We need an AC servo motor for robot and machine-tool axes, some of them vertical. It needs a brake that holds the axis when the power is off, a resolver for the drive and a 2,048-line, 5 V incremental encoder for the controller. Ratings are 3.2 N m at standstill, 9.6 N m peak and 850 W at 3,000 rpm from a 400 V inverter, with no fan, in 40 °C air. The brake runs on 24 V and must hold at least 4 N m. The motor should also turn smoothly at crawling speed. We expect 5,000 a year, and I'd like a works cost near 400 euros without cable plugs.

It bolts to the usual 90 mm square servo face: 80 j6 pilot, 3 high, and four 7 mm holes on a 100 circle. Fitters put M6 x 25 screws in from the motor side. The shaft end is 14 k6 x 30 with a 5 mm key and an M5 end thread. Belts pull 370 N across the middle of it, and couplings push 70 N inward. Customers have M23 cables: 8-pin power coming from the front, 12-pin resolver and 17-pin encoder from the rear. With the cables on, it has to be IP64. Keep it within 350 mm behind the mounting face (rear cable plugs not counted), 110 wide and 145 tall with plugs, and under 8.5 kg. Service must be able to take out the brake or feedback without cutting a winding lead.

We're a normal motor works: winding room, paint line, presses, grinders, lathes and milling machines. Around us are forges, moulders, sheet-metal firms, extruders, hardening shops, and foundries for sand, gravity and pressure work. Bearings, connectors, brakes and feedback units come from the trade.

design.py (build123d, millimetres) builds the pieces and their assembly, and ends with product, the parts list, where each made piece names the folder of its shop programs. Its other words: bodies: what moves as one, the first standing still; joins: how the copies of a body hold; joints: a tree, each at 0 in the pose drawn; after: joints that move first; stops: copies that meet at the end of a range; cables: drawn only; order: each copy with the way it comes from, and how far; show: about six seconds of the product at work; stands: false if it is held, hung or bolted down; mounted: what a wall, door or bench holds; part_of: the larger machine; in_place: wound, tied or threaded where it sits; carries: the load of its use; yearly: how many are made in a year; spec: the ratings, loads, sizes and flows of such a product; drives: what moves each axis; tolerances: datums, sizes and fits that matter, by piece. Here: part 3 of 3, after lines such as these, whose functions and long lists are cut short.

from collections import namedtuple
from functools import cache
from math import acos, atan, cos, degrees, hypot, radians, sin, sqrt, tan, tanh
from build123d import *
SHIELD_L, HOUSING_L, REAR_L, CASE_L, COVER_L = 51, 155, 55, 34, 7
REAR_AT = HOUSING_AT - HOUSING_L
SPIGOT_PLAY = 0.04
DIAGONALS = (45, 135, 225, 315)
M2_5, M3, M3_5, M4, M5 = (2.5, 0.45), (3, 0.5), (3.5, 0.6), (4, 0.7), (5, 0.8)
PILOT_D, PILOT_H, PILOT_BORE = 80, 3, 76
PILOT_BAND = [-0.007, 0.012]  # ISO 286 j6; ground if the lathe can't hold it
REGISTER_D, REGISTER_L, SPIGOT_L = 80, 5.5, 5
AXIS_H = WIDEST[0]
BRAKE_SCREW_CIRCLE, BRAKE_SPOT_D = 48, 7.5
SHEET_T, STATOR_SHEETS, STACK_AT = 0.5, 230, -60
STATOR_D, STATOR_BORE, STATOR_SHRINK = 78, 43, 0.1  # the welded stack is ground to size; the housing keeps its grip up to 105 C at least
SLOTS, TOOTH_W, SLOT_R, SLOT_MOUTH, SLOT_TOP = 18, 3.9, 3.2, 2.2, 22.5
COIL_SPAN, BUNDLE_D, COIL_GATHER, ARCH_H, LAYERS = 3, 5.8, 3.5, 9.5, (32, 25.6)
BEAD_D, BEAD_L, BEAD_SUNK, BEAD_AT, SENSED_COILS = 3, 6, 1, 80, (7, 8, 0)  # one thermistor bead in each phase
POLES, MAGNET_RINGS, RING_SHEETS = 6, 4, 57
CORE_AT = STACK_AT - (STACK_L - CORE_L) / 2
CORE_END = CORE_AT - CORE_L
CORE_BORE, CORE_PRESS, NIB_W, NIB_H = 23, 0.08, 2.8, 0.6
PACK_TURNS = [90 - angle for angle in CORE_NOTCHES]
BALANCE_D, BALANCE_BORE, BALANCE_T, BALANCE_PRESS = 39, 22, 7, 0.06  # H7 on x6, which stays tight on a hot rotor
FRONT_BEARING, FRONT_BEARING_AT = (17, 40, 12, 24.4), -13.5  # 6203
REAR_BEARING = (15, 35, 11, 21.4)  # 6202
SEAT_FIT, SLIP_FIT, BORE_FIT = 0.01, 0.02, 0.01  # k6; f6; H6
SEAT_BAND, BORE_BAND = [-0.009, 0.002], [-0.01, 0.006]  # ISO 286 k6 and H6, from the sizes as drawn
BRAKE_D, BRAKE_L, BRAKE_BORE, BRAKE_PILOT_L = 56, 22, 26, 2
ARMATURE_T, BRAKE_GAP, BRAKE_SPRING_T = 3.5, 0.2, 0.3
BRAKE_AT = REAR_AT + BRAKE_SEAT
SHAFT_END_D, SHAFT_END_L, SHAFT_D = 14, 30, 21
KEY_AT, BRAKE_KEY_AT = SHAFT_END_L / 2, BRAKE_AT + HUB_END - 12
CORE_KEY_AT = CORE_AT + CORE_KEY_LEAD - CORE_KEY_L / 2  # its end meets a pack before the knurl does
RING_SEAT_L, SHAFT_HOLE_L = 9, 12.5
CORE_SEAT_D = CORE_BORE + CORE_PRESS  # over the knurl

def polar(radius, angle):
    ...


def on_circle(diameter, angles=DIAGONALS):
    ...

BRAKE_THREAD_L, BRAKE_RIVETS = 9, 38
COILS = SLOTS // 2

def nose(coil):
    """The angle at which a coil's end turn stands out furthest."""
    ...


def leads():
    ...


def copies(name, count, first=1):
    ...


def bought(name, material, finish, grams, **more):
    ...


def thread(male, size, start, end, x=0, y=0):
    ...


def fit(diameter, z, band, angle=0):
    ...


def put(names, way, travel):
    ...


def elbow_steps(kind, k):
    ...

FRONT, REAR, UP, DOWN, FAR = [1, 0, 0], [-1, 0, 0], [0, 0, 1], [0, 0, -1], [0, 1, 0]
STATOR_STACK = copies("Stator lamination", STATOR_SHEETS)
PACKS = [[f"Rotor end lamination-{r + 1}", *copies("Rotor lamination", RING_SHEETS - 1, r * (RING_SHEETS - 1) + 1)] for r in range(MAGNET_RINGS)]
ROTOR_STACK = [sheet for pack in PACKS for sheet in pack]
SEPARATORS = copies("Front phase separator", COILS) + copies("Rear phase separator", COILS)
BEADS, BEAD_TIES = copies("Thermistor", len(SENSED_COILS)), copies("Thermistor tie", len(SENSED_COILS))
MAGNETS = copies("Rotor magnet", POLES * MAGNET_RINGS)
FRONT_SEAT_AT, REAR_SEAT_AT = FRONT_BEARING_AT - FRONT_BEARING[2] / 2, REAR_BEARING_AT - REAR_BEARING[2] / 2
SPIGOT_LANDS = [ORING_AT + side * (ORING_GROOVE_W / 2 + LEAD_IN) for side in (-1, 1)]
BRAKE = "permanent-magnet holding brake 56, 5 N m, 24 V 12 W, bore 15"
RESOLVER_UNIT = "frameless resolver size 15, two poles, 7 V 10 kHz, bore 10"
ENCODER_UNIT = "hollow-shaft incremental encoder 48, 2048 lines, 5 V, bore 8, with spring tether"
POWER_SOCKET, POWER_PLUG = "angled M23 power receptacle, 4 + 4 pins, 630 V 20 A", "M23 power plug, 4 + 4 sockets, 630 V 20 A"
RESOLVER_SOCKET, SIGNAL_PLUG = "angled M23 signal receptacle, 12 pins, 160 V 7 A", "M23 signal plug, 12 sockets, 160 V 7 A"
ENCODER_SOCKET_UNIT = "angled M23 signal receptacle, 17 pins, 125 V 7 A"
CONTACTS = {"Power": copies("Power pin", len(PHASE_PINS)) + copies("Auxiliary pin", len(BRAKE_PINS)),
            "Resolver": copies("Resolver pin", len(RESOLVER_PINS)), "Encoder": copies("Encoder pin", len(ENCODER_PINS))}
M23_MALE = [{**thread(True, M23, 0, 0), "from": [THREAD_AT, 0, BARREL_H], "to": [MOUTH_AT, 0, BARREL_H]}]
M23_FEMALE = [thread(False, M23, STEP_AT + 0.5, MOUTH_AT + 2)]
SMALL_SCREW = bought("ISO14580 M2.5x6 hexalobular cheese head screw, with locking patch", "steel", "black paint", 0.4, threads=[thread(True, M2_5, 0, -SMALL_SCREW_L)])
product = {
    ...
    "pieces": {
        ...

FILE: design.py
        "Circlip": bought("shaft circlip DIN 471 15 x 1, groove 14.3 x 1.1", "spring steel", "blackened spring steel", 0.7, flexible=True),
        "Output key": bought("parallel key DIN6885 A 5 x 5 x 20, steel C45", "steel C45", "bright steel", 3.7),
        "Core key": bought("key steel DIN 6880 4 x 4, cut to 110, ends rounded, steel C45", "steel C45", "bright steel", 13.5),
        "Cap shim": bought("shim ring 25 x 35 x 0.3, steel, DIN 988", "steel", "bright steel", 1.1),
        "Hub shim": bought("shim ring 15 x 21 x 0.3, steel, DIN 988", "steel", "bright steel", 0.4),
        "Brake key": bought("parallel key DIN6885 A 5 x 5 x 16, steel C45", "steel C45", "bright steel", 2.9),
        "Spigot O-ring": {"bought": "ORING 77x1.5"},
        "Elbow O-ring": {"bought": "ORING 18x1.5"},
        "Dowel": {"bought": "ISO2338 3x8"},
        "Stator pin": {"bought": "ISO2338 3x8"},
        # the next six screws, the nut and the cover screws go in with medium threadlocker
        "Front screw": {"bought": "ISO4762 M5x16"},
        "Rear screw": {"bought": "ISO4762 M5x20"},
        "Brake screw": {"bought": "ISO4762 M4x12"},  # 2.8 N m: friction on the seat holds 40 N m
        "Encoder housing screw": {"bought": "ISO4762 M3x10"},
        "Encoder screw": {"bought": "ISO4762 M4x12"},
        "Tether screw": {"bought": "ISO4762 M3x6"},
        "Resolver nut": {"bought": "ISO4035 M10x0.75"},
        "Cover screw": bought("DIN 84 M3.5x45 slotted cheese head screw", "steel", "black paint", 3.2, threads=[thread(True, M3_5, 0, -45)]),
        "Elbow screw": SMALL_SCREW,
        "Clamp screw": {**SMALL_SCREW, "finish": "zinc steel"},  # tightened to 0.2 N m
        "Holder screw": {**SMALL_SCREW, "finish": "zinc steel"},  # tightened to 0.2 N m
        "Earth screw": bought("ISO14583 M4x8 hexalobular pan head screw", "steel", "zinc steel", 1.6, threads=[thread(True, M4, 0, -8)]),
        "Sealing ring": bought("flat sealing ring DIN 7603 5 x 9 x 1, copper, for M5", "copper", "copper", 0.4),  # the rear screws pass outside the O-ring
        "Earth washer": bought("serrated lock washer DIN 6798 A 4.3", "spring steel", "zinc steel", 0.15),
        "Earth lug": bought("bare crimp ring terminal M4, 1.5 mm2, DIN 46234", "copper, tinned", "tin", 0.6),
        "Brake body": bought(BRAKE, "steel", "zinc steel", 300, threads=[thread(False, M4, 0, BRAKE_THREAD_L, x, y) for x, y in on_circle(BRAKE_SCREW_CIRCLE)]),
        "Brake armature": bought(BRAKE, "steel", "blackened steel", 55),
        "Brake hub": bought(BRAKE, "steel", "bright steel", 95),
        "Resolver stator": bought(RESOLVER_UNIT, "steel", "stainless steel", 55),
        "Resolver rotor": bought(RESOLVER_UNIT, "steel", "copper", 25),
        "Encoder tether": bought(ENCODER_UNIT, "spring steel", "stainless steel", 2.5),
        "Encoder body": bought(ENCODER_UNIT, "aluminium", "aluminium", 70),
        "Encoder board": bought(ENCODER_UNIT, "FR4", "green plastic", 8),
        "Encoder hub": bought(ENCODER_UNIT, "stainless steel", "stainless steel", 24),
        "Power elbow": bought(POWER_SOCKET, "zinc", "black paint", 54, threads=M23_MALE),
        "Power insert": bought(POWER_SOCKET, "PA6-GF30", "dark grey plastic", 2.5),
        "Power pin": bought(POWER_SOCKET, "brass", "gold", 0.5),
        "Auxiliary pin": bought(POWER_SOCKET, "brass", "gold", 0.15),
        "Resolver elbow": bought(RESOLVER_SOCKET, "zinc", "black paint", 54, threads=M23_MALE),
        "Resolver insert": bought(RESOLVER_SOCKET, "PA6-GF30", "dark grey plastic", 2.5),
        "Resolver pin": bought(RESOLVER_SOCKET, "brass", "gold", 0.15),
        "Encoder elbow": bought(ENCODER_SOCKET_UNIT, "zinc", "black paint", 54),
        "Encoder insert": bought(ENCODER_SOCKET_UNIT, "PA6-GF30", "dark grey plastic", 2.5),
        "Encoder pin": bought(ENCODER_SOCKET_UNIT, "brass", "gold", 0.15),
        "Power plug nut": bought(POWER_PLUG, "brass", "nickel", 28, threads=M23_FEMALE),
        "Power plug": bought(POWER_PLUG, "brass", "nickel", 85),
        "Power plug insert": bought(POWER_PLUG, "PA6-GF30", "dark grey plastic", 8),
        "Signal plug nut": bought(SIGNAL_PLUG, "brass", "nickel", 17, threads=M23_FEMALE),
        "Signal plug": bought(SIGNAL_PLUG, "brass", "nickel", 55),
        "Signal plug insert": bought(SIGNAL_PLUG, "PA6-GF30", "dark grey plastic", 7),
        "Cable stub": bought("screened signal cable 7.5, cut off at the gland", "PVC", "#b9b8a6 plastic", 1),
    },
    "bodies": {
        "frame": ["Housing-1"],
        "rotor": ["Shaft-1", "Output key-1", "Core key-1", "Brake key-1", *copies("Hub shim", 2), *ROTOR_STACK, *MAGNETS, "Bandage-1", *copies("Balance ring", 2), "Front bearing inner ring-1",
                  "Rear bearing inner ring-1", "Circlip-1", "Brake hub-1", "Resolver rotor-1", "Resolver nut-1", "Encoder hub-1", "Encoder screw-1"],
        "armature": ["Brake armature-1"],
    },

    "joins": [
        *[[a, b, "weld"] for a, b in zip(STATOR_STACK, STATOR_STACK[1:])],  # TIG seams in the six round notches
        *[[sheet, "Housing-1", "press"] for sheet in STATOR_STACK],  # shrunk in, with retaining compound
        *[[liner, STATOR_STACK[0], "glue"] for liner in copies("Slot liner", SLOTS)],
        *[[f"Stator coil-{k + 1}", f"Slot liner-{2 * k + 1}", "glue"] for k in range(COILS)],
        *[[wedge, f"Stator coil-{(k - k % 2 * COIL_SPAN) // 2 % COILS + 1}", "glue"] for k, wedge in enumerate(copies("Slot wedge", SLOTS))],
        *[[paper, f"Stator coil-{k % COILS + 1}", "glue"] for k, paper in enumerate(SEPARATORS)],
        *[[bead, f"Stator coil-{k + 1}", "glue"] for bead, k in zip(BEADS, SENSED_COILS)],
        ["End turn tape-1", STATOR_STACK[0], "glue"],
        ["End turn sleeve-1", "End turn tape-1", "glue"],
        *[[tie, f"Stator coil-{k % COILS + 1}", "tie"] for k, tie in enumerate(copies("Lacing", 2 * COILS))],
        *[[tie, f"Stator coil-{k + 1}", "tie"] for tie, k in zip(BEAD_TIES, SENSED_COILS)],
        *[[a, b, "press"] for pack in PACKS for a, b in zip(pack, pack[1:])],  # peg in pit
        *[[piece, "Shaft-1", "press"] for piece in (*ROTOR_STACK, *copies("Balance ring", 2), "Front bearing inner ring-1", "Rear bearing inner ring-1", "Output key-1", "Core key-1", "Brake key-1")],
        # each magnet is glued to all the laminations under it, and the bandage to all the magnets
        *[[magnet, ROTOR_STACK[k // POLES * RING_SHEETS + RING_SHEETS // 2], "glue"] for k, magnet in enumerate(MAGNETS)],
        *[["Bandage-1", magnet, "glue"] for magnet in MAGNETS[::POLES]],
        *[[dowel, "Housing-1", "press"] for dowel in (*copies("Dowel", 2), "Stator pin-1")],  # the stator pin goes in flush and wet with sealant
        ["Dowel-3", "Rear housing-1", "press"],
        ["Shaft seal-1", "Front shield-1", "press"],
        # a socket latches in its holder and a plug in its socket
        *[[f"{kind} socket-1", other, "press"] for kind in ("Brake", "Sensor") for other in ("Socket holder-1", f"{kind} plug-1")],
        # in the connectors as sold, contacts latch in the insert and the insert in the shell
        *[[pin, f"{kind} insert-1", "press"] for kind, pins in CONTACTS.items() for pin in pins],
        *[[f"{kind} insert-1", f"{kind} elbow-1", "press"] for kind in CONTACTS],
        *[[f"{kind} plug insert-1", f"{kind} plug-1", "press"] for kind in ("Power", "Signal")],
        ["Cable stub-1", "Signal plug-1", "crimp"],  # the plug's gland squeezes a rubber ring round the sheath
        ["Warning label-1", "Front shield-1", "glue"],
        ["Stock label-1", "Rear housing-1", "glue"],
        ["Rating plate-1", "Rear housing-1", "glue"],
    ],
    "joints": [
        {"name": "shaft", "type": "hinge", "on": "frame", "moves": "rotor", "at": [0, 0, AXIS_H], "axis": FRONT, "after": {"brake": BRAKE_GAP}},
        {"name": "brake", "type": "slide", "on": "rotor", "moves": "armature", "at": [BRAKE_AT + BRAKE_L, 0, AXIS_H], "axis": FRONT, "range": [0, BRAKE_GAP]},
    ],
    "stops": [
        {"joint": "brake", "at": 0, "between": ["Brake armature-1", "Brake body-1"]},
        {"joint": "brake", "at": BRAKE_GAP, "between": ["Brake armature-1", "Brake hub-1"]},
    ],
    "drives": [
        # 120 turns a phase and 1.64 mWb a pole give 217 V at 3000 rpm and 1.2 N m an ampere, 1.08 when warm: 3 A at standstill, 9 A peak
        # rated is the standstill torque; at 3000 rpm the iron's heat leaves 2.7 N m, or 850 W
        {"joint": "shaft", "by": ["Stator coil-1", "Rotor magnet-1"], "rated": 3.2, "peak": 9.6, "speed": 18000, "brake": True},
        # the magnets in the brake's body hold the armature; its coil cancels their pull, and the hub's flat spring draws the armature clear with this force
        {"joint": "brake", "by": ["Brake body-1", "Brake armature-1"], "with": "shaft", "rated": 30, "peak": 30, "speed": 7},
    ],
    # Rails, all from the servo amplifier in its cabinet, whose stop circuit cuts the phases and the brake's supply:
    #   motor     3 x 400 V inverter, 3 A, 9 A peak: power plug, three 2 mm pins, 1 mm2 leads to coils 2, 3 and 4; earth from the fourth pin to the lug behind the bearing wall
    #   brake     24 V DC, 0.5 A, from the brake output with its varistor: power plug, two 1 mm pins, red and blue leads, inner plug and socket
    #   resolver  7 V 10 kHz, 50 mA, from the feedback input: signal plug, six leads (excitation, sine, cosine)
    #   PTC       2.5 V, 2 mA, from the temperature input: signal plug, two orange leads, inner socket and plug, three beads in series
    #   encoder   5 V DC, 0.15 A, from the controller's counter input: 17-pin elbow, eight leads (supply, A, B, zero) to the board's header
    # Each lead is crimped to its contact before the elbow is screwed down; the phases' spare length is drawn back through the housing's open end and laced on
    # Five leads cross to the rear housing, all from the stator's side: their two plugs and the lug pass its window while the joint is 30 open,
    # the slack is drawn out from behind as it closes, and they are connected there. A dab of silicone closes the window round them
    "cables": leads(),
    "order": [
        {"put": ["Housing-1"]},
        put("Dowel-1", FRONT, 10),
        put("Dowel-2", REAR, 10),
        put("Stator pin-1", DOWN, 15),
        {"group": "stator", "steps": [
            {"put": STATOR_STACK[:1]},
            *[put(sheet, REAR, 5) for sheet in STATOR_STACK[1:]],
            put(copies("Slot liner", SLOTS), REAR, 125),
            *[{"put": [coil], "in_place": "wound"} for coil in copies("Stator coil", COILS)],  # wound on a former and drawn in through the slot mouths
            {"put": copies("Slot wedge", SLOTS), "in_place": "threaded"},  # pushed along the slots as the coils are drawn in
            {"put": SEPARATORS, "in_place": "threaded"},  # drawn in between the loose end turns, before these are pressed to shape
            *[{"put": [bead], "path": [[2.5, 0, 0], [0, *polar(15, nose(k) - 6)]]} for bead, k in zip(BEADS, SENSED_COILS)],
            {"put": copies("Lacing", 2 * COILS) + BEAD_TIES, "in_place": "tied"},
            {"put": ["End turn tape-1"], "in_place": "wound"},
            {"put": ["End turn sleeve-1"], "in_place": "wound"},
        ]},
        put("@stator", REAR, 175),
        *elbow_steps("Power", 0),
        {"group": "rotor", "steps": [
            {"put": ["Shaft-1"]},
            put("Core key-1", UP, 25),
            put("Balance ring-2", REAR, 120),
            *[step for r in reversed(range(MAGNET_RINGS)) for step in (
                {"group": f"pack {r + 1}", "steps": [{"put": PACKS[r][:1]}, *[put(sheet, REAR, 2) for sheet in PACKS[r][1:]]]},  # stacked in the die
                put(f"@pack {r + 1}", FRONT, 210))],
            put("Balance ring-1", FRONT, 100),
            *[put(magnet, [0, *polar(1, PACK_TURNS[k // POLES] + 360 * k / POLES)], 15) for k, magnet in enumerate(MAGNETS)],
            {"put": ["Bandage-1"], "in_place": "wound"},
            put(["Front bearing inner ring-1", "Front bearing outer ring-1"], FRONT, 60),
            put("Brake key-1", UP, 25),
            {"group": "rear shield", "steps": [  # the brake's gap is gauged here, by the armature's stroke, before the shaft is pressed in
                {"put": ["Rear housing-1"]},
                put("Dowel-3", REAR, 10),
                put("Spigot O-ring-2", FRONT, 10),
                put(["Rear bearing inner ring-1", "Rear bearing outer ring-1"], FRONT, 45),
                put(["Cap shim-1", "Hub shim-1"], FRONT, 35),  # a film of grease keeps the hub shim on centre
                put(["Brake hub-1", "Brake armature-1", "Brake body-1"], FRONT, 35),
                put(copies("Brake screw", 4), REAR, 45),
            ]},
            put("@rear shield", REAR, 95),  # pressed on by a sleeve on the inner ring
            put("Hub shim-2", REAR, 50),
            put("Circlip-1", REAR, 50),
        ]},
        put("@rotor", REAR, 245),
        put(copies("Sealing ring", 4), REAR, 80),
        put(copies("Rear screw", 4), REAR, 100),
        {"group": "front shield", "steps": [
            {"put": ["Front shield-1"]},
            put("Wave washer-1", REAR, 55),
            put("Spigot O-ring-1", REAR, 10),
        ]},
        put("@front shield", FRONT, 90),
        *[{"put": [screw], "path": [[18, 0, 0], [0, *polar(25, a)]]} for screw, a in zip(copies("Front screw", 4), DIAGONALS)],
        put("Shaft seal-1", FRONT, 45),
        put(["Resolver stator-1", "Resolver rotor-1"], REAR, 50),
        put("Resolver nut-1", REAR, 30),
        put(copies("Resolver clamp", 3), REAR, 45),
        put(copies("Clamp screw", 3), REAR, 50),
        put("Earth lug-1", REAR, 20),
        put("Earth washer-1", REAR, 20),
        put("Earth screw-1", REAR, 25),
        *elbow_steps("Resolver", 1),
        {"group": "sockets", "steps": [{"put": ["Socket holder-1"]}, put(["Brake socket-1", "Sensor socket-1"], FRONT, 10)]},
        put("@sockets", REAR, 30),
        put("Holder screw-1", REAR, 25),
        put(["Brake plug-1", "Sensor plug-1"], REAR, 20),
        put("Gasket-1", REAR, 30),
        put("Encoder housing-1", REAR, 30),
        put(copies("Encoder housing screw", 4), REAR, 45),
        *elbow_steps("Encoder", 2),
        put(["Encoder tether-1", "Encoder body-1", "Encoder board-1", "Encoder hub-1"], REAR, 35),
        put("Encoder screw-1", REAR, 25),
        put(copies("Tether screw", 2), REAR, 40),
        put("Gasket-2", REAR, 10),
        put("Cover-1", REAR, 10),
        put(copies("Cover screw", 4), REAR, 55),
        put(["Warning label-1", "Stock label-1"], UP, 45),
        put("Rating plate-1", FAR, 10),
        put("Output key-1", UP, 15),
        put(["Power plug-1", "Power plug nut-1", "Power plug insert-1"], FRONT, 20),
        {"group": "signal plug", "steps": [
            {"put": ["Signal plug-1", "Signal plug nut-1", "Signal plug insert-1"]},
            put("Cable stub-1", REAR, 15),
        ]},
        put("@signal plug", REAR, 80),
    ],
    "show": [
        {"move": {"brake": BRAKE_GAP}, "seconds": 0.4},
        {"move": {"shaft": 90}, "seconds": 0.8},
        {"move": {"shaft": -90}, "seconds": 1},
        {"move": {"shaft": 1080}, "seconds": 3.4},
        {"move": {"brake": 0}, "seconds": 0.4},
    ],
    "tolerances": {
        "Front shield": {"features": [fit(PILOT_D, PILOT_H / 2, PILOT_BAND), *[fit(REGISTER_D - SPIGOT_PLAY, -SHIELD_L - z, "js7") for z in SPIGOT_LANDS],
                                      fit(FRONT_BEARING[1] + BORE_FIT, FRONT_SEAT_AT, BORE_BAND)]},
        "Housing": {"features": [fit(STATOR_D, -HOUSING_L / 2, "JS7"), *[fit(REGISTER_D, z, "H7") for z in (-REGISTER_L / 2, REGISTER_L / 2 - HOUSING_L)]]},
        "Rear housing": {"features": [*[fit(REGISTER_D - SPIGOT_PLAY, z, "js7") for z in SPIGOT_LANDS], fit(REAR_BEARING[1] + BORE_FIT, REAR_SEAT_AT - REAR_AT, BORE_BAND)]},
        "Stator lamination": {"features": [fit(STATOR_D + STATOR_SHRINK, SHEET_T / 2, "js6")]},
        **{sheet: {"features": [fit(CORE_BORE, SHEET_T / 2, "JS10", 90)]} for sheet in ("Rotor lamination", "Rotor end lamination")},
        "Balance ring": {"features": [fit(BALANCE_BORE, BALANCE_T - 2, "H7")]},
        "Shaft": {"features": [*[fit(BALANCE_BORE + BALANCE_PRESS, z, "js6") for z in (CORE_AT + RING_SEAT_L / 2, CORE_END - RING_SEAT_L / 2)], fit(CORE_SEAT_D, CORE_KEY_AT, "js8"),
                               *[fit(d + SEAT_FIT, z, SEAT_BAND) for d, z in ((SHAFT_END_D, KEY_AT), (FRONT_BEARING[0], FRONT_SEAT_AT), (REAR_BEARING[0], REAR_SEAT_AT))]]},
    },
    "carries": [{"on": ["Shaft-1"], "newtons": 370}],
    "stands": False,
    "mounted": ["Front shield-1"],
    "part_of": "robot or machine tool axis",
    "spec": {
        "size": [342, 98, 129],
        "grams": 7200,  # estimated: about 7 kg for the motor, and the two plugs
        "mates": [["Front shield-1", "PCD 100"], ["Shaft-1", "M5"]],
        "volts": 400,
        "watts": 850,
        "ip": 64,  # with a plug or cap on the encoder's elbow too
        "loads": [{"on": "Shaft-1", "newtons": 370, "way": [0, 0, -1], "at": [KEY_AT, 0, AXIS_H]}, {"on": "Shaft-1", "newtons": 70, "way": REAR, "at": [SHAFT_END_L, 0, AXIS_H]},
                  {"joint": "shaft", "newton_metres": 9.6}],
    },
}
